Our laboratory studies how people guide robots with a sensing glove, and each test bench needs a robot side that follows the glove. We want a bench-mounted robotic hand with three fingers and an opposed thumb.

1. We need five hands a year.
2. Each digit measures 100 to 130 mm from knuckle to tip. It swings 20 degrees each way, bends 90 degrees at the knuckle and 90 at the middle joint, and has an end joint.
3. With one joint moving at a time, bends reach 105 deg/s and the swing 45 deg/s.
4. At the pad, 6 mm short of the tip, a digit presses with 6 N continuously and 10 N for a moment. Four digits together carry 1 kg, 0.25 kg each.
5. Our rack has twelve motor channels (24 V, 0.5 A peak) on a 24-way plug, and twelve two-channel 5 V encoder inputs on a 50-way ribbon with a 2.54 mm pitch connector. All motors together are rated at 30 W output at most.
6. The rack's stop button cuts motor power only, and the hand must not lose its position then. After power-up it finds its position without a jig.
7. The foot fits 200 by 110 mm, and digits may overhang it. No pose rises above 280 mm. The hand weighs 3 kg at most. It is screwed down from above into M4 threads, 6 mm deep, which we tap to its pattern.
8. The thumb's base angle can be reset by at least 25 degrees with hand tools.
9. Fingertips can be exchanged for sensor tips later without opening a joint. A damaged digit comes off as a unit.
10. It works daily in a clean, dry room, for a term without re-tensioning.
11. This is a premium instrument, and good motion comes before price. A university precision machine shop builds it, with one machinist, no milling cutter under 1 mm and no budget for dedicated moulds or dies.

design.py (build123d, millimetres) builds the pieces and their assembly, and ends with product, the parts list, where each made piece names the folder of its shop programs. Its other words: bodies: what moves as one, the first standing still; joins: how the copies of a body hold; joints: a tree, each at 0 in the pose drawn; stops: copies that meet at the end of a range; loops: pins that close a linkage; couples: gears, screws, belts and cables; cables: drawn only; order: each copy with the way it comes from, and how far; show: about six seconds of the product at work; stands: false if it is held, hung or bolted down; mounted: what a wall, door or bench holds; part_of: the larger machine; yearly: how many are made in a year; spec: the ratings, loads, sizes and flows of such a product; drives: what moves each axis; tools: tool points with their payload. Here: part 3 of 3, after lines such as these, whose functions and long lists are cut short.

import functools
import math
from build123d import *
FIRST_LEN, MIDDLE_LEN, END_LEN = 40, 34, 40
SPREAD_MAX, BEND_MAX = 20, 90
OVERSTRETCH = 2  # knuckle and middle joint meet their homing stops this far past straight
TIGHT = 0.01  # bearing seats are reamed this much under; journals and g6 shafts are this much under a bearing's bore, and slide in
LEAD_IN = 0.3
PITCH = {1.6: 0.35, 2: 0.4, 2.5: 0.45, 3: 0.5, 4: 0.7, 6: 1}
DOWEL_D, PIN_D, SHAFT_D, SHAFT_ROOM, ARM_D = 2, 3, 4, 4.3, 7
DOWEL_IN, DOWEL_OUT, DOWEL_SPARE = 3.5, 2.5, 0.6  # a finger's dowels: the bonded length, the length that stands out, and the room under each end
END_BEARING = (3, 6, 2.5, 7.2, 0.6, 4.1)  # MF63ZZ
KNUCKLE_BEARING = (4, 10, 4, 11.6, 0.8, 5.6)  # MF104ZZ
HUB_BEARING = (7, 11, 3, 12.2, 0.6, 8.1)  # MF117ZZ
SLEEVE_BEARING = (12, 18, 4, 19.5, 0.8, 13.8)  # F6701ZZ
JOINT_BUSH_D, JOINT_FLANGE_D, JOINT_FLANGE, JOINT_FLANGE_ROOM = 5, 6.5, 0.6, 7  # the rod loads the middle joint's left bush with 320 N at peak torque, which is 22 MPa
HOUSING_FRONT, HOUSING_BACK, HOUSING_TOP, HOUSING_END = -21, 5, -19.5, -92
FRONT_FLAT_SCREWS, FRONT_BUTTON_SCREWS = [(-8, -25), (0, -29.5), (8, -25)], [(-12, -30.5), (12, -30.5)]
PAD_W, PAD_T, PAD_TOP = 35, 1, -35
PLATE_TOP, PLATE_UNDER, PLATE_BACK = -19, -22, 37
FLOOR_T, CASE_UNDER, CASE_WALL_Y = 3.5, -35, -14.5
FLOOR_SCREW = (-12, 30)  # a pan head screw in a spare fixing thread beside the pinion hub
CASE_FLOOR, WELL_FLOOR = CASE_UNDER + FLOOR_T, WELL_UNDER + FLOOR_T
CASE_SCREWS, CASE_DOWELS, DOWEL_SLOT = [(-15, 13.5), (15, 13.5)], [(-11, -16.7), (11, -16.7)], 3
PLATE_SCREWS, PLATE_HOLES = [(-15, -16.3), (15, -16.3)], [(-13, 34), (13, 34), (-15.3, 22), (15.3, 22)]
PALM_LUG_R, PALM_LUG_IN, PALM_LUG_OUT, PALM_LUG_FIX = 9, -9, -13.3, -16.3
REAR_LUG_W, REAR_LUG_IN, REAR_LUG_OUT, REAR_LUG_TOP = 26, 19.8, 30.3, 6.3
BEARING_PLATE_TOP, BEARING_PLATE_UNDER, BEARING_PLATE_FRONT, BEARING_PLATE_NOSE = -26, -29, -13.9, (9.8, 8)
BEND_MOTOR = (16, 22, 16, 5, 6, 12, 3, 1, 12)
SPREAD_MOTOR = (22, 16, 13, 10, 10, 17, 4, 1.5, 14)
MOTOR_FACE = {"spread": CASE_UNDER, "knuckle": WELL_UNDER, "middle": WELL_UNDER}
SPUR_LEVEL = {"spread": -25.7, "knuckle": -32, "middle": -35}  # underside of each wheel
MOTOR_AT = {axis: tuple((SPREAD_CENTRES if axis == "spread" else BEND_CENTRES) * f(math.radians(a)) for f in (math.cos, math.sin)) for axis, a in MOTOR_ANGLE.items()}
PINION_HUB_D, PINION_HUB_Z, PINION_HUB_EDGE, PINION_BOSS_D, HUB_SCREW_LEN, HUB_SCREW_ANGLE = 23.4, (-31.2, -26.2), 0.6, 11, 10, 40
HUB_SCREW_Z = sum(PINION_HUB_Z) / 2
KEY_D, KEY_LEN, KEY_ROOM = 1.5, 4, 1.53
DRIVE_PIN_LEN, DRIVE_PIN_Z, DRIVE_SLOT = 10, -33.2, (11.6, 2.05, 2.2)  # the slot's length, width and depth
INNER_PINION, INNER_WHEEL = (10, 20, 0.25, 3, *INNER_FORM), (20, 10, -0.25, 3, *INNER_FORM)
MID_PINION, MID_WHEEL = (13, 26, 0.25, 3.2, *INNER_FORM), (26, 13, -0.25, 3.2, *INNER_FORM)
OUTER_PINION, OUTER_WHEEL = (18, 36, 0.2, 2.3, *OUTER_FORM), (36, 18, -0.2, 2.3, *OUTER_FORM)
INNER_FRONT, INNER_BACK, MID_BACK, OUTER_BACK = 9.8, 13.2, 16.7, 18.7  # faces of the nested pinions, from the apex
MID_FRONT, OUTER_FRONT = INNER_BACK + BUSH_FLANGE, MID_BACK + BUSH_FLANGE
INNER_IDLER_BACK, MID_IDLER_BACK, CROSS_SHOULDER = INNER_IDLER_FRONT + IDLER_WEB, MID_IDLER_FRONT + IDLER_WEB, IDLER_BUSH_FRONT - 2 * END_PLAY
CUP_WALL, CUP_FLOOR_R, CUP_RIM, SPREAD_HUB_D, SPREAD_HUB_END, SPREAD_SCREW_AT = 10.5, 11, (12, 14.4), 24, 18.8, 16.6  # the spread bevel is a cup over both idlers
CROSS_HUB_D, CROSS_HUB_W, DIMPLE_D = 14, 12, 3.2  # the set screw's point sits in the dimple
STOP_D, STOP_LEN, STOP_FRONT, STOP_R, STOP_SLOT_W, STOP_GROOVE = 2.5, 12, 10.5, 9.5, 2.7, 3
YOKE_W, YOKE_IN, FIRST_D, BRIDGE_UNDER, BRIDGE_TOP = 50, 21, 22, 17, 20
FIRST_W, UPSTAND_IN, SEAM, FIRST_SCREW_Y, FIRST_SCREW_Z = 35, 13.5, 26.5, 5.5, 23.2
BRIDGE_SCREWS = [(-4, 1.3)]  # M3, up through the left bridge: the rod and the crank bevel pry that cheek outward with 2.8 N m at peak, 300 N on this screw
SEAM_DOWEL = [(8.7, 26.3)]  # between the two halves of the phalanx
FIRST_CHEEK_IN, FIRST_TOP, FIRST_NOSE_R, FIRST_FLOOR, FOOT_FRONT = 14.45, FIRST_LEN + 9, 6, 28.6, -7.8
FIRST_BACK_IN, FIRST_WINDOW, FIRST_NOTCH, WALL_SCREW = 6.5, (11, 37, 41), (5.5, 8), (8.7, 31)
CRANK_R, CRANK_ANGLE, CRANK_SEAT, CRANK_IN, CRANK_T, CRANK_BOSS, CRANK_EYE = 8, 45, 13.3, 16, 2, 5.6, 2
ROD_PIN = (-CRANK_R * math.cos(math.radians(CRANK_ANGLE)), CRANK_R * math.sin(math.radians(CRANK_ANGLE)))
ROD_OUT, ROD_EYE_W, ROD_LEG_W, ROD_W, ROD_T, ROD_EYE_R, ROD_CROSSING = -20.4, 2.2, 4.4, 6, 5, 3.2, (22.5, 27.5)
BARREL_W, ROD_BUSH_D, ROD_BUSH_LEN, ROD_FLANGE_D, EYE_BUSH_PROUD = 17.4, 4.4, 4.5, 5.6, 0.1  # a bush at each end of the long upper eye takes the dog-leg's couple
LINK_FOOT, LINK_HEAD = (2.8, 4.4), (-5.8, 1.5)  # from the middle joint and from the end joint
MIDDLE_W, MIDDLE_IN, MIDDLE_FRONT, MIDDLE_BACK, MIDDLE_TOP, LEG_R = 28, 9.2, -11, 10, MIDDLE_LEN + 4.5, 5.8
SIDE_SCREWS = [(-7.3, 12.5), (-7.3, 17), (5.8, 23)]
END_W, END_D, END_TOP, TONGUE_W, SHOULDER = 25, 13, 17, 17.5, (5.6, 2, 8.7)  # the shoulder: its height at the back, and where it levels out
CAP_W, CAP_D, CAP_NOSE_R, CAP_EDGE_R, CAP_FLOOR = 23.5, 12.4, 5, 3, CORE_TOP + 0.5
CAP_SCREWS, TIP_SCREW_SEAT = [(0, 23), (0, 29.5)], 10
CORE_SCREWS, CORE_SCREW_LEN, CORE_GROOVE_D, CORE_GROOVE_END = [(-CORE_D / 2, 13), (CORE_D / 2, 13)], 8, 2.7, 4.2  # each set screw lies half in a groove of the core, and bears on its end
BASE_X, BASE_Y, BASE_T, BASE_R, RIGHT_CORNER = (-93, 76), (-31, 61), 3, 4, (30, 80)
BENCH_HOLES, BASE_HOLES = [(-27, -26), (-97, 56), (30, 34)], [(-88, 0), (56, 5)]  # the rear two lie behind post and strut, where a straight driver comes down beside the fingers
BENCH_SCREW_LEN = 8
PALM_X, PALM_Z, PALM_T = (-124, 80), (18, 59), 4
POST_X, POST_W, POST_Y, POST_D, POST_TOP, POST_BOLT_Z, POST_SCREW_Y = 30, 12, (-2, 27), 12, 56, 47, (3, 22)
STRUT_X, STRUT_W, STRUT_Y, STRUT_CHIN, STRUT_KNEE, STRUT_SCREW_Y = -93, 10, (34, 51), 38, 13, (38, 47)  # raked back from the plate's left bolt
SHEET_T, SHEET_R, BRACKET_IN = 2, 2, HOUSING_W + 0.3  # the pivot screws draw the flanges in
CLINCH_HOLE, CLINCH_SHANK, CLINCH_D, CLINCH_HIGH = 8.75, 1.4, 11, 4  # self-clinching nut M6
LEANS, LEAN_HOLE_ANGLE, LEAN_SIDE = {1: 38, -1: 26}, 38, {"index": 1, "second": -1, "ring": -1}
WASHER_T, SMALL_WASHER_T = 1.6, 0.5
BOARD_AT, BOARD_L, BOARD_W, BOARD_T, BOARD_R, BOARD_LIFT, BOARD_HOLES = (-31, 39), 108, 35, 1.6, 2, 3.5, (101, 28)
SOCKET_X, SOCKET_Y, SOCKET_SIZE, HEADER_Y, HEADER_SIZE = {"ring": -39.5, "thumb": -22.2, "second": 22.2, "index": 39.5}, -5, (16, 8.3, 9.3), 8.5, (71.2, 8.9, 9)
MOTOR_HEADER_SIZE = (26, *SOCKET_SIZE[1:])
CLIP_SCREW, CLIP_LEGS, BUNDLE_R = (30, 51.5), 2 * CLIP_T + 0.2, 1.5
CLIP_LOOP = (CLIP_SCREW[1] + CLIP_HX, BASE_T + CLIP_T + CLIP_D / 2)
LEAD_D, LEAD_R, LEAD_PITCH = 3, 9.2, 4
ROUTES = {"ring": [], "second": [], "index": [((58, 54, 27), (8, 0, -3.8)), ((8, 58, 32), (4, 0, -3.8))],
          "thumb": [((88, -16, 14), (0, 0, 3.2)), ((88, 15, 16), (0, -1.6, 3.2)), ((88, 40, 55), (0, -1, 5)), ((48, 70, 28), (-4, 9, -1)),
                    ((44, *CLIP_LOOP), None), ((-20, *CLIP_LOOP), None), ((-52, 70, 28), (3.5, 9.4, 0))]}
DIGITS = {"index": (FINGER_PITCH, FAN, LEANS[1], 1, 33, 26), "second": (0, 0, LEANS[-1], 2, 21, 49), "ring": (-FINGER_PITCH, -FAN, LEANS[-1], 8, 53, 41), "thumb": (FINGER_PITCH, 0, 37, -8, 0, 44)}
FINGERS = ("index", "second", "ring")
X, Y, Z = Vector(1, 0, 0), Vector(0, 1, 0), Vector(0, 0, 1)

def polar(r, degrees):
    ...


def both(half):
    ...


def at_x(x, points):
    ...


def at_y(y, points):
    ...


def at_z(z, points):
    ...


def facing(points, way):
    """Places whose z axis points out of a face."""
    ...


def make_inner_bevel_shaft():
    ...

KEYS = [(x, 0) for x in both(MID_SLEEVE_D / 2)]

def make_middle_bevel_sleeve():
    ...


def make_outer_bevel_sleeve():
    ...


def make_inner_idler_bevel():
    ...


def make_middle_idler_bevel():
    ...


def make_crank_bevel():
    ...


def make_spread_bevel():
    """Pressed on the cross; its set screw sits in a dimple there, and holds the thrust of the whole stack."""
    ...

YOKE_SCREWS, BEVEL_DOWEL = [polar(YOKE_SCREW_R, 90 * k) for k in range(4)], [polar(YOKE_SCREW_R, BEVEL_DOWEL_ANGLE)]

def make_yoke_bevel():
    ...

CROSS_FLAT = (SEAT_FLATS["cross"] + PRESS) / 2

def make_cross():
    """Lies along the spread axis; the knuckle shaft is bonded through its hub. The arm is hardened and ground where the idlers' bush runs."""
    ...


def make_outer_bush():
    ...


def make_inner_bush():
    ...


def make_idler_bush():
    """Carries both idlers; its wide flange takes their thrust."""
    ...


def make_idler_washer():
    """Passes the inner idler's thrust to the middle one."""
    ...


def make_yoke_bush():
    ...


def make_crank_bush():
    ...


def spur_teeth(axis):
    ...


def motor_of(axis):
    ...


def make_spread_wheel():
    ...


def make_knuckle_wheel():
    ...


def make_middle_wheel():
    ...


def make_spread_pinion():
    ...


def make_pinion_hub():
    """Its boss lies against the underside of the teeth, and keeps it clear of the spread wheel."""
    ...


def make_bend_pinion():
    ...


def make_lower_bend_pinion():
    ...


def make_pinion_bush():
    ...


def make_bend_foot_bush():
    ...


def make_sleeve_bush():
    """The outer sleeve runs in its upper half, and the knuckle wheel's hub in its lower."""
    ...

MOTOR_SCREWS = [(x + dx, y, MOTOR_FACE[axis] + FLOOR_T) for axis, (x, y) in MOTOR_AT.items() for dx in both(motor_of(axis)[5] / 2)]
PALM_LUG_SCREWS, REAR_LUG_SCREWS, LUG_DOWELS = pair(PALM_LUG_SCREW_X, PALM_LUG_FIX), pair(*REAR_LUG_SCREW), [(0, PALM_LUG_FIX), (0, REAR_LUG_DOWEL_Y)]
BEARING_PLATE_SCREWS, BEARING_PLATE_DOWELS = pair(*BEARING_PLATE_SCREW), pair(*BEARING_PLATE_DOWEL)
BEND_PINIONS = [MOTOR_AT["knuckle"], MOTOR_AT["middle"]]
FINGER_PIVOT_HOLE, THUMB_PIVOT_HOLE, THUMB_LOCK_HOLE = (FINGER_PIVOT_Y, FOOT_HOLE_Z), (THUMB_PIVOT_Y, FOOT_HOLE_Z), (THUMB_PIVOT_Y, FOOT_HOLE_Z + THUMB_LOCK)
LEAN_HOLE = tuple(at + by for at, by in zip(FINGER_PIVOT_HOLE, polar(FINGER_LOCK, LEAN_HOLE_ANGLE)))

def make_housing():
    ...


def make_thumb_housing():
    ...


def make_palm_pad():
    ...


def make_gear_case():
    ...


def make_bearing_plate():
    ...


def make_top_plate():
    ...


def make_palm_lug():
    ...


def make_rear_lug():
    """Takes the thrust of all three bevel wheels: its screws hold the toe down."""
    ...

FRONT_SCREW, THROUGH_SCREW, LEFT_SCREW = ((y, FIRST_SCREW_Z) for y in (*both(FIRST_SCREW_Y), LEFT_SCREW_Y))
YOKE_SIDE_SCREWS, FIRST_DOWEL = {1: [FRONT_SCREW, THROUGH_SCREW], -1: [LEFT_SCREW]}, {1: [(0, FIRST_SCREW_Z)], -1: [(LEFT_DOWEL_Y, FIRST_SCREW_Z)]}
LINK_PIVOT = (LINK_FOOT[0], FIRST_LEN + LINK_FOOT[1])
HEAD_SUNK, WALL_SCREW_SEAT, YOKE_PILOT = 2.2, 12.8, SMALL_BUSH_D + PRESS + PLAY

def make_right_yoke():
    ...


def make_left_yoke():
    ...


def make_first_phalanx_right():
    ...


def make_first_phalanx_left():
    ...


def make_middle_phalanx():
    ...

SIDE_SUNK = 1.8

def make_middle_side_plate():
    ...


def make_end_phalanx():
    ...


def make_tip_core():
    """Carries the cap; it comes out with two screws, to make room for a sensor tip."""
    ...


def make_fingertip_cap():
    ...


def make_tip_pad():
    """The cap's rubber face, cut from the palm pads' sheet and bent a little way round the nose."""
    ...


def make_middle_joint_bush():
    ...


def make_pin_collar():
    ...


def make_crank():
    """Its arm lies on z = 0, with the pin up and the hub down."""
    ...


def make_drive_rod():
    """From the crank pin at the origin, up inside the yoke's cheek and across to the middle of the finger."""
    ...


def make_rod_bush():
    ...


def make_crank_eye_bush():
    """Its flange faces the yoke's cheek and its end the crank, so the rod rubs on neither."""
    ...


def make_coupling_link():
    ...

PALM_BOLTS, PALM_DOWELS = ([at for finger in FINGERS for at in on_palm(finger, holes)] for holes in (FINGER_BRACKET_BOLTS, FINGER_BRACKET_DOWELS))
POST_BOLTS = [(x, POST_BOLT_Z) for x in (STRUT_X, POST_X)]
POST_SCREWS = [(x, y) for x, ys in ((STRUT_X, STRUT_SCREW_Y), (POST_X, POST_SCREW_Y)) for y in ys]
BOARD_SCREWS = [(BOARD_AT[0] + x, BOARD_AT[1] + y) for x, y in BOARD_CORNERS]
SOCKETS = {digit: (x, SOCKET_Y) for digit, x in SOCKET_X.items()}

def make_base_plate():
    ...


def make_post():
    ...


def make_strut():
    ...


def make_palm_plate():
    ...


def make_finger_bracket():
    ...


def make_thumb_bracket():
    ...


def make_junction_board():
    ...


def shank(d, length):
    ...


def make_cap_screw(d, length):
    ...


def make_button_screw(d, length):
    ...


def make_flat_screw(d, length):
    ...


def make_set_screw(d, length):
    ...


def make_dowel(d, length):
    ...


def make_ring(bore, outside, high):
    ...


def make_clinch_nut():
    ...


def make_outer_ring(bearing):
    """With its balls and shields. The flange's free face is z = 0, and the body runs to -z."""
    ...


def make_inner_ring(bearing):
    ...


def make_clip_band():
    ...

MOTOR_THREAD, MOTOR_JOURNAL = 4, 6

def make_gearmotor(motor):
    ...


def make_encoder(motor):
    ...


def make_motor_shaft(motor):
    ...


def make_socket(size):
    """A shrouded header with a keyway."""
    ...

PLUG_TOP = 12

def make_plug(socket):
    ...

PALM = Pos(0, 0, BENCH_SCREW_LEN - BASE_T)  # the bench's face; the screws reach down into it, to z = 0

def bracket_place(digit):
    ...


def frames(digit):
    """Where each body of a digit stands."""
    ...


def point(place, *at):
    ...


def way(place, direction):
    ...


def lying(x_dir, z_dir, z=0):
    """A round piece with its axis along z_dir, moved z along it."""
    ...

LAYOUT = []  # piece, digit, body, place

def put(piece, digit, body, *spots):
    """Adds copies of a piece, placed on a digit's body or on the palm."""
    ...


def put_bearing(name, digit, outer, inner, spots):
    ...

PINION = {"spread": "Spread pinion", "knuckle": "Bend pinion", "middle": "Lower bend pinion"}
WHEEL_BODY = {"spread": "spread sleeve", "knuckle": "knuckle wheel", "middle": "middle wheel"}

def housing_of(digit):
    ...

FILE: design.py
def lay_out_module(digit):
    def on(body, piece, *spots):
        put(piece, digit, body, *spots)

    for piece in (housing_of(digit), "Gear case", "Top plate", "Bearing plate", "Palm lug", "Rear lug"):
        on("frame", piece)
    if digit in FINGERS:
        on("frame", "Palm pad", Plane.XZ.offset(-HOUSING_FRONT).location)
        on("frame", "Lean dowel", *facing(at_x(LEAN_SIDE[digit] * (BRACKET_IN / 2 + SHEET_T - LEAD_IN), [LEAN_HOLE]), -LEAN_SIDE[digit] * X))
    on("frame", "Motor screw", *facing(MOTOR_SCREWS, Z))
    on("frame", "Floor screw", Pos(*FLOOR_SCREW, CASE_FLOOR))
    on("frame", "Lug screw", *facing(at_z(PLATE_UNDER, PALM_LUG_SCREWS), -Z))
    on("frame", "Rear lug screw", *facing(at_z(PLATE_UNDER, REAR_LUG_SCREWS), -Z))
    on("frame", "Bearing plate screw", *facing(at_z(BEARING_PLATE_UNDER, BEARING_PLATE_SCREWS), -Z))
    on("frame", "Bearing plate dowel", *facing(at_z(PLATE_UNDER - 3.2, BEARING_PLATE_DOWELS), Z))
    on("frame", "Sleeve bush", Pos(0, 0, BEARING_PLATE_UNDER))
    on("frame", "Pinion bush", Pos(*MOTOR_AT["spread"], PLATE_UNDER), *(Pos(*at, BEARING_PLATE_UNDER) for at in BEND_PINIONS))
    on("frame", "Plate screw", *facing(at_z(PLATE_TOP, PLATE_SCREWS), Z))
    on("frame", "Case screw", *facing(at_z(CASE_UNDER, CASE_SCREWS), -Z))
    on("frame", "Housing flat screw", *facing(at_y(HOUSING_FRONT, FRONT_FLAT_SCREWS), -Y))
    on("frame", "Housing button screw", *facing(at_y(HOUSING_FRONT, FRONT_BUTTON_SCREWS), -Y))
    on("frame", "Case dowel", *facing(at_z(PLATE_UNDER - 3.2, CASE_DOWELS), Z))
    on("frame", "Lug dowel", *facing(at_z(PLATE_UNDER + 0.1, LUG_DOWELS), Z))
    for side in (-1, 1):
        x = side * (BRACKET_IN / 2 + SHEET_T)
        on("frame", "Pivot screw", *facing(at_x(x, [FINGER_PIVOT_HOLE if digit in FINGERS else THUMB_PIVOT_HOLE]), side * X))
        if digit not in FINGERS:
            on("frame", "Thumb lock screw", *facing(at_x(x, [THUMB_LOCK_HOLE]), side * X))
    for axis in MOTOR_AT:
        kind, rotor = "Spread" if axis == "spread" else "Bend", f"{axis} rotor"
        on("frame", f"{kind} gearmotor", Pos(*MOTOR_AT[axis], MOTOR_FACE[axis]))
        on("frame", f"{kind} encoder", Pos(*MOTOR_AT[axis], MOTOR_FACE[axis]))
        on(rotor, f"{kind} motor shaft")
        on(rotor, PINION[axis], Pos(0, 0, SPUR_LEVEL[axis] - MOTOR_FACE[axis]))
        on(WHEEL_BODY[axis], f"{axis.title()} wheel", Pos(0, 0, SPUR_LEVEL[axis]))
    on("frame", "Bend foot bush", *facing(at_z(WELL_FLOOR, BEND_PINIONS), -Z))
    on("spread rotor", "Pinion hub", Pos(0, 0, SPUR_LEVEL["spread"] - CASE_UNDER))
    on("spread rotor", "Hub set screw", *facing([(SPREAD_MOTOR[7] + HUB_SCREW_LEN, 0, HUB_SCREW_Z - CASE_UNDER)], X))
    on("knuckle wheel", "Round key", *facing(at_z(SPUR_LEVEL["knuckle"], KEYS), Z))
    on("middle sleeve", "Drive pin", *facing([(-DRIVE_PIN_LEN / 2, 0, DRIVE_PIN_Z)], X))
    on("spread sleeve", "Outer bevel sleeve", lying(X, -Z))
    on("spread sleeve", "Outer bush", lying(X, -Z, OUTER_FRONT))
    on("knuckle sleeve", "Middle bevel sleeve", lying(X, -Z))
    on("knuckle sleeve", "Inner bush", lying(X, -Z, MID_FRONT))
    on("middle sleeve", "Inner bevel shaft", lying(X, -Z))
    put_bearing("Sleeve bearing", digit, "frame", "spread sleeve", facing([(0, 0, PLATE_TOP)], Z))
    put_bearing("Shaft bearing", digit, "frame", "middle wheel", facing([(0, 0, WELL_FLOOR + HUB_BEARING[4])], Z))
    put_bearing("Lug bearing", digit, "frame", "cross", [lying(X, Y, PALM_LUG_IN + KNUCKLE_BEARING[4]), lying(X, -Y, KNUCKLE_BEARING[4] - REAR_LUG_IN)])
    on("cross", "Cross", lying(X, Y))
    on("cross", "Knuckle shaft", lying(Y, X, -YOKE_W / 2))
    on("cross", "Spread bevel", lying(-Z, Y))
    on("cross", "Spread set screw", Pos(0, SPREAD_SCREW_AT, CROSS_FLAT - DIMPLE_D / 2 + shank(3, 10)[1][0] + 10))
    on("cross", "Stop pin", *facing([(0, STOP_FRONT, -STOP_R)], Y))
    on("middle idler", "Inner idler bevel", lying(-Z, Y))
    on("knuckle idler", "Middle idler bevel", lying(-Z, Y))
    on("knuckle idler", "Idler bush", lying(Z, -Y, -MID_IDLER_BACK))
    on("knuckle idler", "Idler washer", lying(Z, Y, INNER_IDLER_BACK))


def lay_out_finger(digit):
    def on(body, piece, *spots):
        put(piece, digit, body, *spots)

    on("crank", "Crank bevel", lying(Y, -X))
    on("crank", "Crank bush", lying(Y, -X, INNER_FRONT))
    on("crank", "Crank", lying(Y, -X, CRANK_IN))
    on("rod", "Drive rod")
    on("rod", "Rod bush", *(Pos(0, 0, FIRST_LEN) * lying(Y, side * X, -BARREL_W / 2) for side in (1, -1)))
    on("rod", "Crank eye bush", lying(Y, X, ROD_OUT))
    on("link", "Coupling link")
    for piece in ("Right yoke", "Left yoke", "First phalanx right", "First phalanx left"):
        on("first", piece)
    on("first", "Yoke bevel", lying(-Y, X))
    on("first", "Yoke bush", lying(-Y, X, MID_FRONT))
    on("first", "Yoke bevel screw", *facing(at_x(YOKE_W / 2, YOKE_SCREWS), X))
    on("first", "Phalanx screw", *facing(at_x(FIRST_W / 2 - HEAD_SUNK, [THROUGH_SCREW]), X))
    on("first", "Wall screw", *facing(at_x(WALL_SCREW_SEAT, [WALL_SCREW]), X))
    on("first", "Bridge screw", *facing(at_z(BRIDGE_UNDER, BRIDGE_SCREWS), -Z))
    on("first", "Phalanx dowel", *facing(at_x(-DOWEL_IN, SEAM_DOWEL), X))
    on("first", "Yoke bevel dowel", *facing(at_x(YOKE_IN - DOWEL_IN, BEVEL_DOWEL), X))
    for side in (-1, 1):
        on("first", "Yoke screw", *facing(at_x(side * (FIRST_W / 2 - HEAD_SUNK), YOKE_SIDE_SCREWS[side][:1]), side * X))
        on("first", "Yoke dowel", *facing(at_x(side * (UPSTAND_IN - DOWEL_IN), FIRST_DOWEL[side]), side * X))
    on("first", "Middle joint pin", *facing([(-FIRST_W / 2, 0, FIRST_LEN)], X))
    on("first", "Link foot pin", *facing(at_x(-5, [LINK_PIVOT]), X))
    put_bearing("Yoke bearing", digit, "first", "cross", facing([(-YOKE_IN, 0, 0)], X))
    on("middle", "Middle phalanx")
    on("middle", "Middle side plate")
    on("middle", "Side plate screw", *facing(at_x(MIDDLE_W / 2 - SIDE_SUNK, SIDE_SCREWS), X))
    on("middle", "Rod pin", *facing(at_x(-MIDDLE_W / 2, [ROD_PIN]), X))
    on("middle", "End joint pin", *facing([(-MIDDLE_W / 2, 0, MIDDLE_LEN)], X))
    on("middle", "Middle joint bush", *(lying(Y, side * X, JOINT_FLANGE - MIDDLE_W / 2) for side in (1, -1)))
    on("first", "Pin collar", *(Pos(0, 0, FIRST_LEN) * lying(Y, side * X, FIRST_CHEEK_IN) for side in (-1, 1)))
    on("middle", "Pin collar", *(Pos(0, 0, MIDDLE_LEN) * lying(Y, side * X, MIDDLE_IN) for side in (-1, 1)))
    for piece in ("End phalanx", "Tip core", "Fingertip cap", "Tip pad"):
        on("end", piece)
    on("end", "Core screw", *facing(at_x(CORE_GROOVE_END + CORE_SCREW_LEN, CORE_SCREWS), X))
    for side in (-1, 1):
        on("end", "Cap screw", *facing(at_x(side * TIP_SCREW_SEAT, CAP_SCREWS), side * X))
    on("end", "Link head pin", *facing(at_x(-8, [LINK_HEAD]), X))
    put_bearing("End joint bearing", digit, "end", "middle", [lying(Y, side * X, TONGUE_W / 2) for side in (-1, 1)])


BOARD_PLACE = Pos(*BOARD_AT, BASE_T + BOARD_LIFT)

def lay_out_palm():
    def on(piece, *spots):
        put(piece, None, "frame", *spots)

    on("Base plate")
    on("Bench screw", *facing(at_z(BASE_T, BENCH_HOLES), Z))
    on("Post", Pos(POST_X, 0, 0))
    on("Strut", Pos(STRUT_X, 0, 0))
    on("Post screw", *facing(at_z(0, POST_SCREWS), -Z))
    on("Palm plate", Plane.XZ.offset(-PALM_T).location)
    on("Finger bracket", *map(bracket_place, FINGERS))
    on("Thumb bracket", bracket_place("thumb"))
    on("Bracket dowel", *facing(at_y(-SHEET_T, PALM_DOWELS[:2]) + at_y(0, PALM_DOWELS[2:]), Y))
    seats = at_y(-SHEET_T, PALM_BOLTS[:2]) + at_y(0, PALM_BOLTS[2:] + POST_BOLTS)
    on("Palm washer", *facing(seats, -Y))
    heads = [spot * Pos(0, 0, WASHER_T) for spot in facing(seats, -Y)]
    on("Long palm bolt", *heads[:2], *heads[6:])
    on("Palm bolt", *heads[2:6])
    on("Palm nut", *facing(at_y(PALM_T + SHEET_T, PALM_BOLTS), Y))
    on("Board spacer", *facing(at_z(BASE_T, BOARD_SCREWS), Z))
    on("Junction board", BOARD_PLACE)
    on("Board screw", *facing(at_z(BASE_T + BOARD_LIFT + BOARD_T, BOARD_SCREWS), Z))
    for piece in ("Module socket", "Module plug"):
        on(piece, *(BOARD_PLACE * Pos(*SOCKETS[digit], BOARD_T) for digit in DIGITS))
    on("Lead clip", Pos(CLIP_SCREW[0], CLIP_LOOP[0], BASE_T) * Rot(Z=-90))
    for piece, z in (("Clip washer", CLIP_LEGS), ("Clip screw", CLIP_LEGS + SMALL_WASHER_T)):
        on(piece, Pos(*CLIP_SCREW, BASE_T + z))
    on("Amplifier header", BOARD_PLACE * Pos(0, HEADER_Y, BOARD_T))
    for piece in ("Motor header", "Motor plug"):
        on(piece, BOARD_PLACE * Pos(0, SOCKET_Y, BOARD_T))


lay_out_palm()
for name in DIGITS:
    lay_out_module(name)
    lay_out_finger(name)


def copies(piece, shape):
    return [place * shape for name, _, _, place in LAYOUT if name == piece]


if __name__ == "__main__":
    flat_m2, cap_m16, dowel_2x6, pin_3x28 = make_flat_screw(2, 6), make_cap_screw(1.6, 6), make_dowel(2, 6), make_dowel(PIN_D - TIGHT, MIDDLE_W)
    flat_m3, set_m3, dowel_2x10 = make_flat_screw(3, 8), make_set_screw(3, HUB_SCREW_LEN), make_dowel(DOWEL_D, DRIVE_PIN_LEN)
    knuckle_outer, knuckle_inner = make_outer_ring(KNUCKLE_BEARING), make_inner_ring(KNUCKLE_BEARING)
    assembly = Compound(children=[
        *copies("Base plate", make_base_plate()),  # Base plate
        *copies("Post", make_post()),  # Post
        *copies("Strut", make_strut()),  # Strut
        *copies("Palm plate", make_palm_plate()),  # Palm plate
        *copies("Finger bracket", make_finger_bracket()),  # Finger bracket
        *copies("Thumb bracket", make_thumb_bracket()),  # Thumb bracket
        *copies("Junction board", make_junction_board()),  # Junction board
        *copies("Housing", make_housing()),  # Housing
        *copies("Thumb housing", make_thumb_housing()),  # Thumb housing
        *copies("Palm pad", make_palm_pad()),  # Palm pad
        *copies("Gear case", make_gear_case()),  # Gear case
        *copies("Top plate", make_top_plate()),  # Top plate
        *copies("Bearing plate", make_bearing_plate()),  # Bearing plate
        *copies("Palm lug", make_palm_lug()),  # Palm lug
        *copies("Rear lug", make_rear_lug()),  # Rear lug
        *copies("Spread pinion", make_spread_pinion()),  # Spread pinion
        *copies("Pinion hub", make_pinion_hub()),  # Pinion hub
        *copies("Bend pinion", make_bend_pinion()),  # Bend pinion
        *copies("Lower bend pinion", make_lower_bend_pinion()),  # Lower bend pinion
        *copies("Spread wheel", make_spread_wheel()),  # Spread wheel
        *copies("Knuckle wheel", make_knuckle_wheel()),  # Knuckle wheel
        *copies("Middle wheel", make_middle_wheel()),  # Middle wheel
        *copies("Outer bevel sleeve", make_outer_bevel_sleeve()),  # Outer bevel sleeve
        *copies("Middle bevel sleeve", make_middle_bevel_sleeve()),  # Middle bevel sleeve
        *copies("Inner bevel shaft", make_inner_bevel_shaft()),  # Inner bevel shaft
        *copies("Spread bevel", make_spread_bevel()),  # Spread bevel
        *copies("Middle idler bevel", make_middle_idler_bevel()),  # Middle idler bevel
        *copies("Inner idler bevel", make_inner_idler_bevel()),  # Inner idler bevel
        *copies("Yoke bevel", make_yoke_bevel()),  # Yoke bevel
        *copies("Crank bevel", make_crank_bevel()),  # Crank bevel
        *copies("Cross", make_cross()),  # Cross
        *copies("Outer bush", make_outer_bush()),  # Outer bush
        *copies("Inner bush", make_inner_bush()),  # Inner bush
        *copies("Idler bush", make_idler_bush()),  # Idler bush
        *copies("Idler washer", make_idler_washer()),  # Idler washer
        *copies("Yoke bush", make_yoke_bush()),  # Yoke bush
        *copies("Crank bush", make_crank_bush()),  # Crank bush
        *copies("Sleeve bush", make_sleeve_bush()),  # Sleeve bush
        *copies("Pinion bush", make_pinion_bush()),  # Pinion bush
        *copies("Bend foot bush", make_bend_foot_bush()),  # Bend foot bush
        *copies("Rod bush", make_rod_bush()),  # Rod bush
        *copies("Crank eye bush", make_crank_eye_bush()),  # Crank eye bush
        *copies("Middle joint bush", make_middle_joint_bush()),  # Middle joint bush
        *copies("Pin collar", make_pin_collar()),  # Pin collar
        *copies("Right yoke", make_right_yoke()),  # Right yoke
        *copies("Left yoke", make_left_yoke()),  # Left yoke
        *copies("First phalanx right", make_first_phalanx_right()),  # First phalanx right
        *copies("First phalanx left", make_first_phalanx_left()),  # First phalanx left
        *copies("Middle phalanx", make_middle_phalanx()),  # Middle phalanx
        *copies("Middle side plate", make_middle_side_plate()),  # Middle side plate
        *copies("End phalanx", make_end_phalanx()),  # End phalanx
        *copies("Tip core", make_tip_core()),  # Tip core
        *copies("Fingertip cap", make_fingertip_cap()),  # Fingertip cap
        *copies("Tip pad", make_tip_pad()),  # Tip pad
        *copies("Crank", make_crank()),  # Crank
        *copies("Drive rod", make_drive_rod()),  # Drive rod
        *copies("Coupling link", make_coupling_link()),  # Coupling link
        *copies("Spread gearmotor", make_gearmotor(SPREAD_MOTOR)),  # Spread gearmotor
        *copies("Spread encoder", make_encoder(SPREAD_MOTOR)),  # Spread encoder
        *copies("Spread motor shaft", make_motor_shaft(SPREAD_MOTOR)),  # Spread motor shaft
        *copies("Bend gearmotor", make_gearmotor(BEND_MOTOR)),  # Bend gearmotor
        *copies("Bend encoder", make_encoder(BEND_MOTOR)),  # Bend encoder
        *copies("Bend motor shaft", make_motor_shaft(BEND_MOTOR)),  # Bend motor shaft
        *copies("Sleeve bearing outer ring", make_outer_ring(SLEEVE_BEARING)),  # Sleeve bearing outer ring
        *copies("Sleeve bearing inner ring", make_inner_ring(SLEEVE_BEARING)),  # Sleeve bearing inner ring
        *copies("Shaft bearing outer ring", make_outer_ring(HUB_BEARING)),  # Shaft bearing outer ring
        *copies("Shaft bearing inner ring", make_inner_ring(HUB_BEARING)),  # Shaft bearing inner ring
        *copies("Lug bearing outer ring", knuckle_outer),  # Lug bearing outer ring
        *copies("Lug bearing inner ring", knuckle_inner),  # Lug bearing inner ring
        *copies("Yoke bearing outer ring", knuckle_outer),  # Yoke bearing outer ring
        *copies("Yoke bearing inner ring", knuckle_inner),  # Yoke bearing inner ring
        *copies("End joint bearing outer ring", make_outer_ring(END_BEARING)),  # End joint bearing outer ring
        *copies("End joint bearing inner ring", make_inner_ring(END_BEARING)),  # End joint bearing inner ring
        *copies("Knuckle shaft", make_dowel(SHAFT_D - TIGHT, YOKE_W)),  # Knuckle shaft
        *copies("Middle joint pin", make_dowel(PIN_D - TIGHT, FIRST_W)),  # Middle joint pin
        *copies("End joint pin", pin_3x28),  # End joint pin
        *copies("Rod pin", pin_3x28),  # Rod pin
        *copies("Link foot pin", dowel_2x10),  # Link foot pin
        *copies("Link head pin", make_dowel(DOWEL_D, 16)),  # Link head pin
        *copies("Stop pin", make_dowel(STOP_D, STOP_LEN)),  # Stop pin
        *copies("Drive pin", dowel_2x10),  # Drive pin
        *copies("Round key", make_dowel(KEY_D, KEY_LEN)),  # Round key
        *copies("Lean dowel", dowel_2x6),  # Lean dowel
        *copies("Phalanx dowel", dowel_2x6),  # Phalanx dowel
        *copies("Yoke dowel", dowel_2x6),  # Yoke dowel
        *copies("Yoke bevel dowel", dowel_2x6),  # Yoke bevel dowel
        *copies("Bearing plate dowel", dowel_2x6),  # Bearing plate dowel
        *copies("Bracket dowel", make_dowel(PIN_D, 8)),  # Bracket dowel
        *copies("Case dowel", dowel_2x6),  # Case dowel
        *copies("Lug dowel", dowel_2x6),  # Lug dowel
        *copies("Motor screw", flat_m2),  # Motor screw
        *copies("Floor screw", make_button_screw(2, 3)),  # Floor screw
        *copies("Lug screw", flat_m2),  # Lug screw
        *copies("Rear lug screw", flat_m3),  # Rear lug screw
        *copies("Bearing plate screw", make_flat_screw(2, 10)),  # Bearing plate screw
        *copies("Plate screw", flat_m2),  # Plate screw
        *copies("Housing flat screw", flat_m2),  # Housing flat screw
        *copies("Housing button screw", make_button_screw(2.5, 6)),  # Housing button screw
        *copies("Case screw", make_cap_screw(2, 16)),  # Case screw
        *copies("Spread set screw", set_m3),  # Spread set screw
        *copies("Hub set screw", set_m3),  # Hub set screw
        *copies("Yoke bevel screw", make_button_screw(2, 8)),  # Yoke bevel screw
        *copies("Phalanx screw", make_cap_screw(2, 20)),  # Phalanx screw
        *copies("Yoke screw", make_cap_screw(2, 6)),  # Yoke screw
        *copies("Bridge screw", flat_m3),  # Bridge screw
        *copies("Wall screw", make_cap_screw(1.6, 16)),  # Wall screw
        *copies("Side plate screw", cap_m16),  # Side plate screw
        *copies("Core screw", make_set_screw(2.5, CORE_SCREW_LEN)),  # Core screw
        *copies("Cap screw", cap_m16),  # Cap screw
        *copies("Pivot screw", make_button_screw(3, 8)),  # Pivot screw
        *copies("Thumb lock screw", make_button_screw(3, 6)),  # Thumb lock screw
        *copies("Post screw", flat_m3),  # Post screw
        *copies("Bench screw", make_button_screw(4, BENCH_SCREW_LEN)),  # Bench screw
        *copies("Palm bolt", make_button_screw(6, 12)),  # Palm bolt
        *copies("Long palm bolt", make_button_screw(6, 14)),  # Long palm bolt
        *copies("Palm washer", make_ring(6.4, 12, WASHER_T)),  # Palm washer
        *copies("Palm nut", make_clinch_nut()),  # Palm nut
        *copies("Board spacer", make_ring(3.2, 6, BOARD_LIFT)),  # Board spacer
        *copies("Board screw", make_button_screw(3, 8)),  # Board screw
        *copies("Lead clip", make_clip_band()),  # Lead clip
        *copies("Clip washer", make_ring(3.2, 7, SMALL_WASHER_T)),  # Clip washer
        *copies("Clip screw", make_button_screw(3, 6)),  # Clip screw
        *copies("Module socket", make_socket(SOCKET_SIZE)),  # Module socket
        *copies("Module plug", make_plug(SOCKET_SIZE)),  # Module plug
        *copies("Amplifier header", make_socket(HEADER_SIZE)),  # Amplifier header
        *copies("Motor header", make_socket(MOTOR_HEADER_SIZE)),  # Motor header
        *copies("Motor plug", make_plug(MOTOR_HEADER_SIZE)),  # Motor plug
    ])


# ---------------------------------------------------------------- product
NAMES = [f"{piece}-{sum(row[0] == piece for row in LAYOUT[:k]) + 1}" for k, (piece, *_) in enumerate(LAYOUT)]
AXES = tuple(MOTOR_AT)


def named(digit, *pieces):
    """The copies of these pieces in one digit, or on the palm."""
    return [name for piece in pieces for name, row in zip(NAMES, LAYOUT) if row[:2] == (piece, digit)]


def one(digit, piece, k=0):
    return named(digit, piece)[k]


def body_name(digit, body):
    return "palm" if body == "frame" else f"{digit} {body} phalanx" if body in ("first", "middle", "end") else f"{digit} {body}"


def drive_part(digit, axis, piece):
    """The gearmotor, encoder or motor shaft of an axis."""
    return one(digit, f"Spread {piece}") if axis == "spread" else one(digit, f"Bend {piece}", AXES.index(axis) - 1)


def made(material, finish, *pieces):
    return {piece: {"folder": piece.lower().replace(" ", "_"), "material": material, "finish": finish} for piece in pieces}


def bought(what, *pieces, **more):
    return {piece: {"bought": what, **more} for piece in pieces}


def screws(what, *pieces, **more):
    return bought(what, *pieces, finish="stainless steel", **more)


def dowels(d, length, *pieces):
    return bought(f"hardened dowel pin {d} m6 x {length}, steel", *pieces, material="hardened steel, 60 HRC", finish="ground steel", grams=round(0.0062 * d * d * length, 2))


def shafts(d, length, *pieces):
    return bought(f"hardened and ground shaft {d} g6 x {length}, steel", *pieces, material="hardened steel, 60 HRC", finish="ground steel", grams=round(0.0062 * d * d * length, 2))


def bought_bearing(what, grams, *names):
    rings = [(f"{name} {ring} ring", grams * share) for name in names for ring, share in (("outer", 0.7), ("inner", 0.3))]
    return {piece: {"bought": what, "material": "bearing steel 100Cr6", "finish": "steel", "grams": round(mass, 2)} for piece, mass in rings}


def bought_gearmotor(kind, motor, what, grams):
    threads = [{"male": False, "d": 2, "pitch": PITCH[2], "from": [x, 0, 0], "to": [x, 0, -MOTOR_THREAD]} for x in both(motor[5] / 2)]
    return {f"{kind} gearmotor": {"bought": what, "material": "steel", "finish": "stainless steel", "grams": grams, "threads": threads},
            f"{kind} encoder": {"bought": what, "material": "PBT-GF30", "finish": "black plastic", "grams": 3},
            f"{kind} motor shaft": {"bought": what, "material": "stainless steel 420", "finish": "steel", "grams": 1}}


GEAR_STEEL, SHAFT_STEEL = "case-hardening steel 16MnCr5", "alloy steel 42CrMo4"  # the 42CrMo4 bar is bought quenched and tempered
LIGHT_ALLOY, STRONG_ALLOY, SHEET_ALLOY = "aluminium 6061-T6", "aluminium 7075-T6", "aluminium 5052-H32"
PIECES = {
    **made(SHEET_ALLOY, "aluminium", "Base plate", "Palm plate", "Finger bracket", "Thumb bracket"),
    **made(LIGHT_ALLOY, "aluminium", "Post", "Strut", "Housing", "Thumb housing", "Gear case", "Tip core"),
    **made(STRONG_ALLOY, "aluminium", "Top plate", "Bearing plate", "Palm lug", "Rear lug", "Right yoke", "Left yoke", "First phalanx right", "First phalanx left", "Middle phalanx", "Middle side plate",
           "End phalanx", "Drive rod", "Coupling link", "Pinion hub"),
    **made(GEAR_STEEL, "steel", *PINION.values(), "Spread wheel", "Knuckle wheel", "Middle wheel", "Spread bevel"),
    **made(GEAR_STEEL, "blackened steel", "Outer bevel sleeve", "Middle bevel sleeve", "Inner bevel shaft", "Middle idler bevel", "Inner idler bevel", "Yoke bevel", "Crank bevel"),
    **made(SHAFT_STEEL, "steel", "Cross", "Crank"),
    **made("phosphor bronze", "bronze", "Outer bush", "Inner bush", "Idler bush", "Idler washer", "Yoke bush", "Crank bush", "Sleeve bush", "Pinion bush", "Bend foot bush",
           "Rod bush", "Crank eye bush", "Middle joint bush"),
    **made("stainless steel 303", "stainless steel", "Pin collar"),
    **made("ABS", "black plastic", "Fingertip cap"),
    **made("rubber NBR", "black rubber", "Palm pad", "Tip pad"),
    **made("FR4", "green plastic", "Junction board"),
    **bought_gearmotor("Spread", SPREAD_MOTOR, "planetary gear motor 22 mm, 24 V, 3 W, 30 rpm, 0.5 N m (0.9 peak), with encoder", 62),
    **bought_gearmotor("Bend", BEND_MOTOR, "planetary gear motor 16 mm, 24 V, 2 W, 35 rpm, 0.4 N m (0.7 peak), with encoder", 48),
    **bought_bearing("flanged ball bearing F6701ZZ, 12 x 18 x 4", 3.4, "Sleeve bearing"),
    **bought_bearing("flanged ball bearing MF104ZZ, 4 x 10 x 4", 1.5, "Lug bearing", "Yoke bearing"),
    **bought_bearing("flanged ball bearing MF117ZZ, 7 x 11 x 3", 0.95, "Shaft bearing"),
    **bought_bearing("flanged ball bearing MF63ZZ, 3 x 6 x 2.5", 0.35, "End joint bearing"),
    **shafts(SHAFT_D, YOKE_W, "Knuckle shaft"), **shafts(PIN_D, FIRST_W, "Middle joint pin"), **shafts(PIN_D, MIDDLE_W, "End joint pin", "Rod pin"),
    **dowels(DOWEL_D, 6, "Case dowel", "Lug dowel", "Bearing plate dowel", "Yoke dowel", "Yoke bevel dowel", "Phalanx dowel", "Lean dowel"), **dowels(DOWEL_D, DRIVE_PIN_LEN, "Link foot pin", "Drive pin"),
    **dowels(DOWEL_D, 16, "Link head pin"), **dowels(KEY_D, KEY_LEN, "Round key"), **dowels(STOP_D, STOP_LEN, "Stop pin"), **dowels(PIN_D, 8, "Bracket dowel"),
    # Every screw goes in with medium thread lock; gears, bushes and eyes are greased.
    **screws("ISO10642 M2x6", "Motor screw", "Lug screw", "Plate screw", "Housing flat screw"), **screws("ISO10642 M2x10", "Bearing plate screw"),
    **screws("ISO10642 M3x8", "Post screw", "Rear lug screw", "Bridge screw"), **screws("ISO4762 M1.6x16", "Wall screw"),
    **screws("ISO4762 M1.6x6", "Side plate screw", "Cap screw"), **screws("ISO4762 M2x6", "Yoke screw"), **screws("ISO4762 M2x16", "Case screw"), **screws("ISO4762 M2x20", "Phalanx screw"),
    **screws("ISO7380 M2.5x6", "Housing button screw"), **screws("ISO7380 M3x6", "Thumb lock screw", "Clip screw"), **screws("ISO7380 M3x8", "Pivot screw", "Board screw"),
    **screws("ISO7380 M6x12", "Palm bolt"), **screws("ISO7380 M6x14", "Long palm bolt"), **screws("ISO4026 M2.5x8", "Core screw"),
    **screws("ISO7380 M4x8", "Bench screw", hosted=True), **screws("ISO7045 M2x8", "Yoke bevel screw"), **screws("ISO7045 M2x3", "Floor screw"), **screws("ISO4026 M3x10", "Spread set screw", "Hub set screw"),
    **screws("ISO7089 M6", "Palm washer"), **screws("ISO7089 M3", "Clip washer"),
    **bought("nylon P-clip 6 mm, 10 wide, M4, black", "Lead clip", material="PA6", finish="black plastic", grams=0.65, flexible=True),
    **bought("self-clinching nut M6, knurled shank", "Palm nut", material="steel", finish="zinc steel", grams=2.4,
             threads=[{"male": False, "d": 6, "pitch": PITCH[6], "from": [0, 0, -CLINCH_SHANK], "to": [0, 0, CLINCH_HIGH]}]),
    **bought("round spacer M3 x 3.5, bore 3.2, outside 6, nylon", "Board spacer", material="PA6", finish="white plastic", grams=0.1),
    **bought("JST PUD header B14B-PUDSS, 14 ways, 3 A", "Module socket", material="PA6", finish="white plastic", grams=1.2),
    **bought("JST PUD plug PUDP-14V-S, 14 ways, 3 A", "Module plug", material="PA6", finish="white plastic", grams=1),
    **bought("JST PUD header B24B-PUDSS, 24 ways, 3 A", "Motor header", material="PA6", finish="white plastic", grams=2),
    **bought("JST PUD plug PUDP-24V-S, 24 ways, 3 A", "Motor plug", material="PA6", finish="white plastic", grams=1.6),
    **bought("IDC box header, 50 ways, 2.54 mm, 1 A", "Amplifier header", material="PBT-GF30", finish="black plastic", grams=6),
}


def joins_of(digit):
    """Outer rings are pressed in, and inner rings slide on; what is glued has retaining compound, and the pads contact adhesive."""
    pressed = [("Outer bush", "Outer bevel sleeve"), ("Inner bush", "Middle bevel sleeve"), ("Yoke bush", "Yoke bevel"), ("Crank bush", "Crank bevel"), ("Sleeve bush", "Bearing plate"),
               ("Rod bush", "Drive rod"), ("Crank eye bush", "Drive rod"), ("Spread wheel", "Outer bevel sleeve"),
               ("Crank", "Crank bevel"), ("Spread bevel", "Cross"), ("Idler bush", "Middle idler bevel"), ("Bend foot bush", "Gear case"),
               ("Sleeve bearing outer ring", "Top plate"), ("Shaft bearing outer ring", "Gear case"), ("Yoke bearing outer ring", "Left yoke"), ("End joint bearing outer ring", "End phalanx"),
               ("Case dowel", "Gear case"), ("Bearing plate dowel", "Bearing plate")]
    seated = [("Pinion bush", ("Top plate", "Bearing plate", "Bearing plate")), ("Lug bearing outer ring", ("Palm lug", "Rear lug")),
              ("Middle joint bush", ("Middle phalanx", "Middle side plate")), ("Pin collar", ("First phalanx left", "First phalanx right", "Middle phalanx", "Middle side plate"))]
    bonded = [("Knuckle shaft", "Cross"), ("Stop pin", "Spread bevel"), ("Lug dowel", "Top plate"), ("Link foot pin", "First phalanx left"), ("Drive pin", "Inner bevel shaft"), ("Round key", "Knuckle wheel"),
              ("Phalanx dowel", "First phalanx left"), ("Yoke bevel dowel", "Yoke bevel"), ("Rod pin", "Middle phalanx"), ("Link head pin", "End phalanx"), ("Palm pad", "Housing"), ("Tip pad", "Fingertip cap"), ("Lean dowel", "Housing")]
    return ([[a, one(digit, b), how] for rows, how in ((pressed, "press"), (bonded, "glue")) for piece, b in rows for a in named(digit, piece)]
            + [[a, one(digit, b), "press"] for piece, seats in seated for a, b in zip(named(digit, piece), seats)]
            + [[dowel, half, "glue"] for dowel, half in zip(named(digit, "Yoke dowel"), named(digit, "First phalanx left", "First phalanx right"))]
            + [[one(digit, pin), one(digit, "Pin collar", k), "glue"] for pin, k in (("Middle joint pin", 1), ("End joint pin", 3))])


RANGES = {"spread": both(SPREAD_MAX), "knuckle": (-OVERSTRETCH, BEND_MAX), "middle": (-OVERSTRETCH, BEND_MAX)}


def joints_of(digit):
    # Any spread goes with any bend. In a fist the tip reaches the palm before both bends are full; the controller stops it short of the palm and of the other digits.
    f, now = frames(digit), dict(zip(AXES, DIGITS[digit][3:]))

    def hinge(name, on, moves, axis):
        joint = {"name": f"{digit} {name}", "type": "hinge", "on": body_name(digit, on), "moves": body_name(digit, moves), "at": f[moves].position, "axis": way(f[moves], axis)}
        straight = {f"{digit} {other}": -now[other] for other in AXES[1:] if other != name}
        return {**joint, "range": [end - now[name] for end in RANGES[name]], "after": straight} if name in RANGES else joint

    return [hinge("spread", "frame", "cross", Y), hinge("knuckle", "cross", "first", X), hinge("middle", "first", "middle", X),
            # These don't turn all round: they swing as far as their loops and teeth take them
            hinge("end", "middle", "end", X), hinge("link", "first", "link", Z), hinge("crank", "cross", "crank", X), hinge("rod", "crank", "rod", X),
            *(hinge(f"{axis} idler", "cross", f"{axis} idler", Y) for axis in AXES[1:]),
            *(hinge(body, "frame", body, Z) for axis in AXES for body in (WHEEL_BODY[axis], f"{axis} rotor")),
            *(hinge(f"{axis} sleeve", "spread sleeve", f"{axis} sleeve", Z) for axis in AXES[1:])]  # these two are nested in the outer sleeve


def stops_of(digit):
    """The encoders count from these. At power-up each digit runs, at a quarter of its rated current, to the straight stop of its middle joint, then of its knuckle, then to
    the spread stop away from its neighbour; the other motors turn along, so that one joint moves at a time."""
    now = dict(zip(AXES, DIGITS[digit][3:]))
    meeting = [("spread", RANGES["spread"], "Stop pin", "Rear lug"), ("knuckle", RANGES["knuckle"], "Stop pin", "Middle idler bevel"), ("middle", RANGES["middle"][:1], "Middle phalanx", "First phalanx left")]
    return [{"joint": f"{digit} {axis}", "at": end - now[axis], "between": [one(digit, a), one(digit, b)]} for axis, ends, a, b in meeting for end in ends]


def loops_of(digit):
    f = frames(digit)

    def pin(a, b, at, axis, **more):
        return {"between": [body_name(digit, a), body_name(digit, b)], "at": point(f[b], *at), "axis": way(f[b], axis), **more}

    return [pin("rod", "middle", (0, *ROD_PIN), X), pin("link", "end", (0, *LINK_HEAD), X),
            pin("knuckle wheel", "knuckle sleeve", (*KEYS[1], SPUR_LEVEL["knuckle"] + KEY_LEN / 2), Z),
            pin("middle wheel", "middle sleeve", (DRIVE_PIN_LEN / 2 - 1, 0, DRIVE_PIN_Z), X, type="slot", along=way(f["frame"], Z))]


def couples_of(digit):
    def mesh(follows, drive, ratio, a, b):
        return {"follows": f"{digit} {follows}", "drive": f"{digit} {drive}", "ratio": ratio, "between": [one(digit, a), one(digit, b)]}

    inner, mid, outer = (gear[1] / gear[0] for gear in (INNER_PINION, MID_PINION, OUTER_PINION))
    return [mesh("spread sleeve", "spread", outer, "Outer bevel sleeve", "Spread bevel"),
            mesh("knuckle idler", "knuckle", -1 / mid, "Middle idler bevel", "Yoke bevel"),
            mesh("middle idler", "crank", 1 / inner, "Inner idler bevel", "Crank bevel"),
            # The outer sleeve turns with the cross, so within it these two follow only their idlers.
            mesh("knuckle sleeve", "knuckle idler", mid, "Middle bevel sleeve", "Middle idler bevel"),
            mesh("middle sleeve", "middle idler", inner, "Inner bevel shaft", "Inner idler bevel"),
            *(mesh(f"{axis} rotor", WHEEL_BODY[axis], -spur_teeth(axis)[0] / spur_teeth(axis)[1], PINION[axis], f"{axis.title()} wheel") for axis in AXES)]


def drives_of(digit):
    """Gearmotor times spur and bevel ratio, less friction, for one joint at a time. A tip presses with 6 N for long, and with 10 N for a moment.
    Together the joints share the motors: 2 x spread + knuckle + middle stays within the middle drive's speed, and the controller keeps the bending trains' reaction,
    4 x middle torque - 2 x knuckle torque, within the spread drive's rating (1.75 N m for 6 N on a hooked finger, 2.9 for 10 N)."""
    # The middle motor turns with the spread as well as with the knuckle
    ratings = {"spread": (1.8, 3.2, 45, {}), "knuckle": (0.68, 1.2, 105, {"with": f"{digit} spread"}), "middle": (0.68, 1.2, 105, {"with": f"{digit} knuckle"})}
    return [{"joint": f"{digit} {axis}", "by": [drive_part(digit, axis, "gearmotor"), drive_part(digit, axis, "motor shaft")], "rated": rated, "peak": peak, "speed": speed, **more}
            for axis, (rated, peak, speed, more) in ratings.items()]


def step(what, direction=None, travel=20):
    what = [what] if isinstance(what, str) else what
    return {"put": what, "from": direction, "travel": travel} if direction else {"put": what}


def order_of(digit):
    f = frames(digit)

    def fit(pieces, direction=None, travel=20, k=None, body="frame"):
        what = [f"@{digit} {pieces[1:]}"] if pieces[0] == "@" else named(digit, pieces)
        return step(what if k is None else what[k], direction and way(f[body], direction), travel)

    def bearing(name, direction, k=0, body="frame"):
        return step([one(digit, f"{name} {ring} ring", k) for ring in ("outer", "inner")], way(f[body], direction), 8)

    def group(name, *steps):
        return {"group": f"{digit} {name}", "steps": list(steps)}

    def bushed(gear, bush, direction, k=0, body="frame", *more):
        return group(gear.lower(), fit(gear), fit(bush, direction, k=k, body=body), *more)

    motors = [step([drive_part(digit, axis, piece) for piece in ("gearmotor", "encoder", "motor shaft")], way(f["frame"], -Z)) for axis in AXES]
    return [
        group("gear case", fit("Gear case"), bearing("Shaft bearing", Z), fit("Bend foot bush", Z), fit("Case dowel", Z), *motors, fit("Motor screw", Z), fit("Floor screw", Z),
              fit("Pinion hub", Z), *(fit(pinion, Z) for pinion in PINION.values()), fit("Hub set screw", X, 12, body="spread rotor")),
        bushed("Bearing plate", "Sleeve bush", -Z, 0, "frame", fit("Pinion bush", -Z, 8, slice(1, 3)), fit("Bearing plate dowel", Z, 8)),
        bushed("Outer bevel sleeve", "Outer bush", Z), bushed("Middle bevel sleeve", "Inner bush", Z),
        group("idlers", fit("Middle idler bevel"), fit("Idler bush", Y), fit("Idler washer", -Y), fit("Inner idler bevel", -Y)),
        bushed("Crank bevel", "Crank bush", X, 0, "cross", fit("Crank", -X, 12, body="cross")), bushed("Yoke bevel", "Yoke bush", -X, 0, "cross", fit("Yoke bevel dowel", X, 10, body="cross")),
        group("spread bevel", fit("Spread bevel"), fit("Stop pin", -Y)),
        # The idlers go on with the yoke bevel's dotted tooth between the two of the middle idler; the cup of the spread bevel then shuts all four gears in.
        group("cross", fit("Cross"), fit("Knuckle shaft", X, 40, body="cross"), fit("@crank bevel", -X, 25, body="cross"), fit("@yoke bevel", X, 25, body="cross"), fit("@idlers", Y, 25),
              fit("@spread bevel", Y), fit("Spread set screw", Z, 12, body="cross")),
        group("palm lug", fit("Palm lug"), bearing("Lug bearing", Y)), group("rear lug", fit("Rear lug"), bearing("Lug bearing", -Y, 1)),
        group("fingertip", fit("End phalanx"), bearing("End joint bearing", -X, 0, "end"), bearing("End joint bearing", X, 1, "end"), fit("Tip core", Z, 10, body="end"), fit("Core screw", X, 10, body="end"),
              fit("Fingertip cap", Z, body="end"), fit("Cap screw", -X, 10, slice(2), "end"), fit("Cap screw", X, 10, slice(2, 4), "end"), fit("Tip pad", -Y, 5, body="end"), fit("Coupling link", -Y, 12, body="end"), fit("Link head pin", X, 22, body="end")),
        bushed("Drive rod", "Rod bush", -X, 0, "rod", fit("Rod bush", X, 8, 1, "rod"), fit("Crank eye bush", -X, 8, body="rod")),
        group("middle phalanx", fit("Middle phalanx"), fit("Middle joint bush", -X, 8, 0, "middle"), fit("Pin collar", X, 8, 2, "middle"),
              fit("@drive rod", -Z, body="middle"), fit("Rod pin", -X, 30, body="middle")),
        group("side plate", fit("Middle side plate"), fit("Middle joint bush", X, 8, 1, "middle"), fit("Pin collar", -X, 8, 3, "middle")),
        group("right side", fit("First phalanx right"), fit("Pin collar", -X, 20, 1, "first"), fit("Yoke dowel", X, 10, 1, "first")),
        group("left yoke", fit("Left yoke"), bearing("Yoke bearing", X, body="first")),
        group("finger", fit("First phalanx left"), fit("Pin collar", X, 20, 0, "first"), fit("Phalanx dowel", X, body="first"), fit("@middle phalanx", Vector(0, -0.6, 0.8), 50, body="middle"),
              fit("@fingertip", Vector(0, -0.3, 0.95), 45, body="middle"), fit("Link foot pin", X, 25, body="first"), fit("@side plate", X, 20, body="first"), fit("Side plate screw", X, 10, body="first"),
              fit("End joint pin", X, 30, body="first"), {"put": [f"@{digit} right side"], "path": [way(f["first"], 3 * X), way(f["first"], 35 * Y)]}, fit("Wall screw", X, 22, body="first"),
              fit("Middle joint pin", X, 38, body="first"), fit("Yoke dowel", -X, 10, 0, "first"), fit("@left yoke", -X, 25, body="first"), fit("Yoke screw", -X, 10, 0, "first"),
              fit("Bridge screw", -Z, 12, body="first")),
        # Each wheel goes on in the open, before the cross and the gear case close the train. The pinions come with the gear case; the idlers are rocked
        # by hand until the teeth slide into mesh.
        group("module", fit("Top plate"), bearing("Sleeve bearing", Z), fit("Pinion bush", -Z, 8, 0), fit("@outer bevel sleeve", Z), fit("Spread wheel", -Z), fit("@bearing plate", -Z), fit("Bearing plate screw", -Z, 12),
              fit("@middle bevel sleeve", Z, 25), fit("Knuckle wheel", -Z), fit("Round key", -Z, 8), fit("Inner bevel shaft", Z, 35), fit("Drive pin", X, 15, body="middle sleeve"), fit("Middle wheel", -Z),
              fit("@cross", (Y + Z).normalized(), 25), fit("@palm lug", -Y), fit("@rear lug", Y), fit("Lug dowel", -Z, 10), fit("Lug screw", -Z, 20), fit("Rear lug screw", -Z, 10),
              fit("@gear case", -Z), fit("Plate screw", Z, 10), fit("Case screw", -Z, 50),
              fit("@finger", -X, 50, body="cross"), fit("Right yoke", X, 30, body="cross"), fit("Yoke bevel screw", X, 10, body="cross"),
              fit("Phalanx screw", X, 25, body="cross"), fit("Yoke screw", X, 10, 1, "cross"),
              fit(housing_of(digit), -Y, 30), fit("Housing flat screw", -Y, 10), fit("Housing button screw", -Y, 10),
              *([fit("Palm pad", -Y, 5), fit("@bracket", -Z, 30), fit("Lean dowel", LEAN_SIDE[digit] * X, 10), fit("Pivot screw", -X, 10, 0), fit("Pivot screw", X, 10, 1)] if digit in FINGERS else [])),
    ]


def bracket_nuts(finger):
    k = FINGERS.index(finger)
    return one(None, "Finger bracket", k), named(None, "Palm nut")[2 * k:2 * k + 2]


SOLDERED = ("Module socket", "Amplifier header", "Motor header")


def palm_groups():
    brackets = [{"group": f"{finger} bracket", "steps": [step(bracket), step(nuts, Y, 40)]} for finger in FINGERS for bracket, nuts in [bracket_nuts(finger)]]
    return [{"group": "board", "steps": [step(named(None, "Junction board")), step(named(None, *SOLDERED), Z, 10)]}, *brackets]


def palm_order():
    washers, long_bolts = named(None, "Palm washer"), named(None, "Long palm bolt")
    bolts = [*long_bolts[:2], *named(None, "Palm bolt"), *long_bolts[2:]]
    steps = [step(named(None, "Base plate")), step(named(None, "Post", "Strut"), Z), step(named(None, "Post screw"), -Z, 10),
             step(named(None, "Board spacer"), Z, 10), step("@board", Z), step(named(None, "Board screw"), Z, 10),
             *(step(named(None, piece), Z, 10) for piece in ("Lead clip", "Clip washer", "Clip screw")),
             step(named(None, "Palm plate"), -Y), step(washers[6:], -Y, 5), step(bolts[6:], -Y), step(named(None, "Bracket dowel"), Y, 10), step(named(None, "Thumb bracket"), -Y)]
    for k, finger in reversed(list(enumerate(FINGERS))):
        two = slice(2 * k, 2 * k + 2)
        steps += [step(f"@{finger} module", Y, 60), step(washers[two], -Y, 5), step(bolts[two], -Y)]
    sides = [step([one("thumb", "Pivot screw", k), one("thumb", "Thumb lock screw", k)], side * X, 10) for k, side in enumerate((1, -1))]
    module_plugs, motor_plug = ({"put": named(None, plug), "path": [lift * Z, 70 * Y]} for plug, lift in (("Module plug", 8), ("Motor plug", 16)))
    return steps + [step("@thumb module", -Y, 60), *sides, module_plugs, step(named(None, "Bench screw"), Z, 60), motor_plug]  # the finished hand is bolted down, then plugged to its rack


def lead_start(digit, axis):
    """The first corners of a lead: out of the encoder cap and clear of the housing."""
    x, y = MOTOR_AT[axis]
    d, gearhead, can, cap = motor_of(axis)[:4]
    z, side = MOTOR_FACE[axis] - gearhead - can - cap / 2, math.copysign(1, x)
    if axis != "spread":
        corners = [(x, y + d / 2, z), (x, 16, z)] if digit in FINGERS else [(x, y + d / 2, z), (x, 11.5 + 1.7 * side, z), (-32, 11.5 + 1.7 * side, z + 4 - side)]
    else:
        corners = [(x, y - 4, z - cap / 2), (x, y - 4, z - cap / 2 - 10)] if digit in FINGERS else [(x - d / 2, y, z), (-26, y + 4, z - 7)]
    return [point(frames(digit)["frame"], *corner) for corner in corners]


def lead(digit, axis):
    k = {"middle": -1, "spread": 0, "knuckle": 1}[axis] if digit in FINGERS else AXES.index(axis) - 1
    plug = point(PALM * BOARD_PLACE, SOCKETS[digit][0] + k * LEAD_PITCH, SOCKET_Y, BOARD_T + PLUG_TOP)
    corners = [*lead_start(digit, axis), *(point(PALM, *at) + (Vector(apart) * k if apart else Vector(0, *polar(BUNDLE_R, 90 - 120 * k))) for at, apart in ROUTES[digit]), plug + Z * 16, plug]
    ways = [(b - a).normalized() for a, b in zip(corners, corners[1:])]
    points = [(corners[0], ways[0])]
    for corner, come, go in zip(corners[1:], ways, ways[1:]):
        reach = LEAD_R * math.tan(math.radians(come.get_angle(go)) / 2)
        points += [(corner - come * reach, come), (corner + go * reach, go)]
    return {"d": LEAD_D, "finish": "black rubber", "through": [["palm", at, direction] for at, direction in [*points, (plug, -Z)]]}


def moved(pose, seconds):
    return {"move": {f"{digit} {axis}": angle - now for digit, angles in pose.items() for axis, angle, now in zip(AXES, angles, DIGITS[digit][3:])}, "seconds": seconds}


OPEN = {"index": (14, 0, 0), "second": (0, 0, 0), "ring": (-8, 0, 0), "thumb": (-10, 0, 0)}
PINCH = {"index": (0, 60, 38), "second": (0, 15, 20), "ring": (-6, 10, 15), "thumb": (0, 30, 30)}
GRASP = {"index": (0, 62, 62), "second": (4, 55, 62), "ring": (8, 55, 62), "thumb": (16, 12, 40)}

product = {
    "name": "Four-fingered robot hand",
    "yearly": 5,
    "pieces": PIECES,
    "bodies": {body: [name for name, row in zip(NAMES, LAYOUT) if body_name(*row[1:3]) == body] for body in dict.fromkeys(body_name(*row[1:3]) for row in LAYOUT)},
    "joins": [join for digit in DIGITS for join in joins_of(digit)] + [[socket, "Junction board-1", "solder"] for socket in named(None, *SOLDERED)]
    + [[dowel, "Palm plate-1", "glue"] for dowel in named(None, "Bracket dowel")]
    + [[plug, socket, "press"] for plug, socket in zip(named(None, "Module plug", "Motor plug"), named(None, "Module socket", "Motor header"))]
    + [[nut, bracket, "press"] for bracket, nuts in map(bracket_nuts, FINGERS) for nut in nuts],
    "joints": [joint for digit in DIGITS for joint in joints_of(digit)],
    "stops": [stop for digit in DIGITS for stop in stops_of(digit)],
    "loops": [loop for digit in DIGITS for loop in loops_of(digit)],
    "couples": [couple for digit in DIGITS for couple in couples_of(digit)],
    "drives": [drive for digit in DIGITS for drive in drives_of(digit)],
    "tools": [{"on": one(digit, "Tip pad"), "at": point(frames(digit)["end"], 0, -CAP_D / 2 - PAD_T, END_LEN - 6), "payload_kg": 0.25} for digit in DIGITS],
    # Rails: 24 V, 2.4 A for the motors and 5 V, 0.3 A for the encoders, both from the fused supplies of the amplifier rack. Twelve twisted pairs in a shield bring the motor
    # currents to the Motor header; a 50-way ribbon of its own, with a ground wire beside every signal, takes the encoders and their 5 V to the Amplifier header.
    # Each motor has a current amplifier of its own there (24 V, 0.2 A rated, 0.5 A peak) and each encoder a quadrature input. A six-core lead (motor + and -, 5 V, ground, A, B;
    # 0.08 mm2, 1 A) runs from each encoder cap to its module's plug on the Junction board. There are no brakes. The rack's latching stop button cuts the 24 V and leaves the 5 V on.
    # A module's three leads share their plug's 5 V and ground ways through two crimped splices, which aren't drawn
    "cables": [lead(digit, axis) for digit in DIGITS for axis in AXES],
    "order": palm_groups() + [entry for digit in DIGITS for entry in order_of(digit)] + palm_order(),
    "show": [moved(OPEN, 1.4), moved(PINCH, 1.2), moved(OPEN, 1.2), moved(GRASP, 1.6), moved({digit: row[3:] for digit, row in DIGITS.items()}, 0.8)],
    "stands": False,
    "part_of": "glove-following test bench",
    "mounted": named(None, "Base plate", "Bench screw"),
    "spec": {"grams": 2400, "volts": 24, "watts": 30},
}
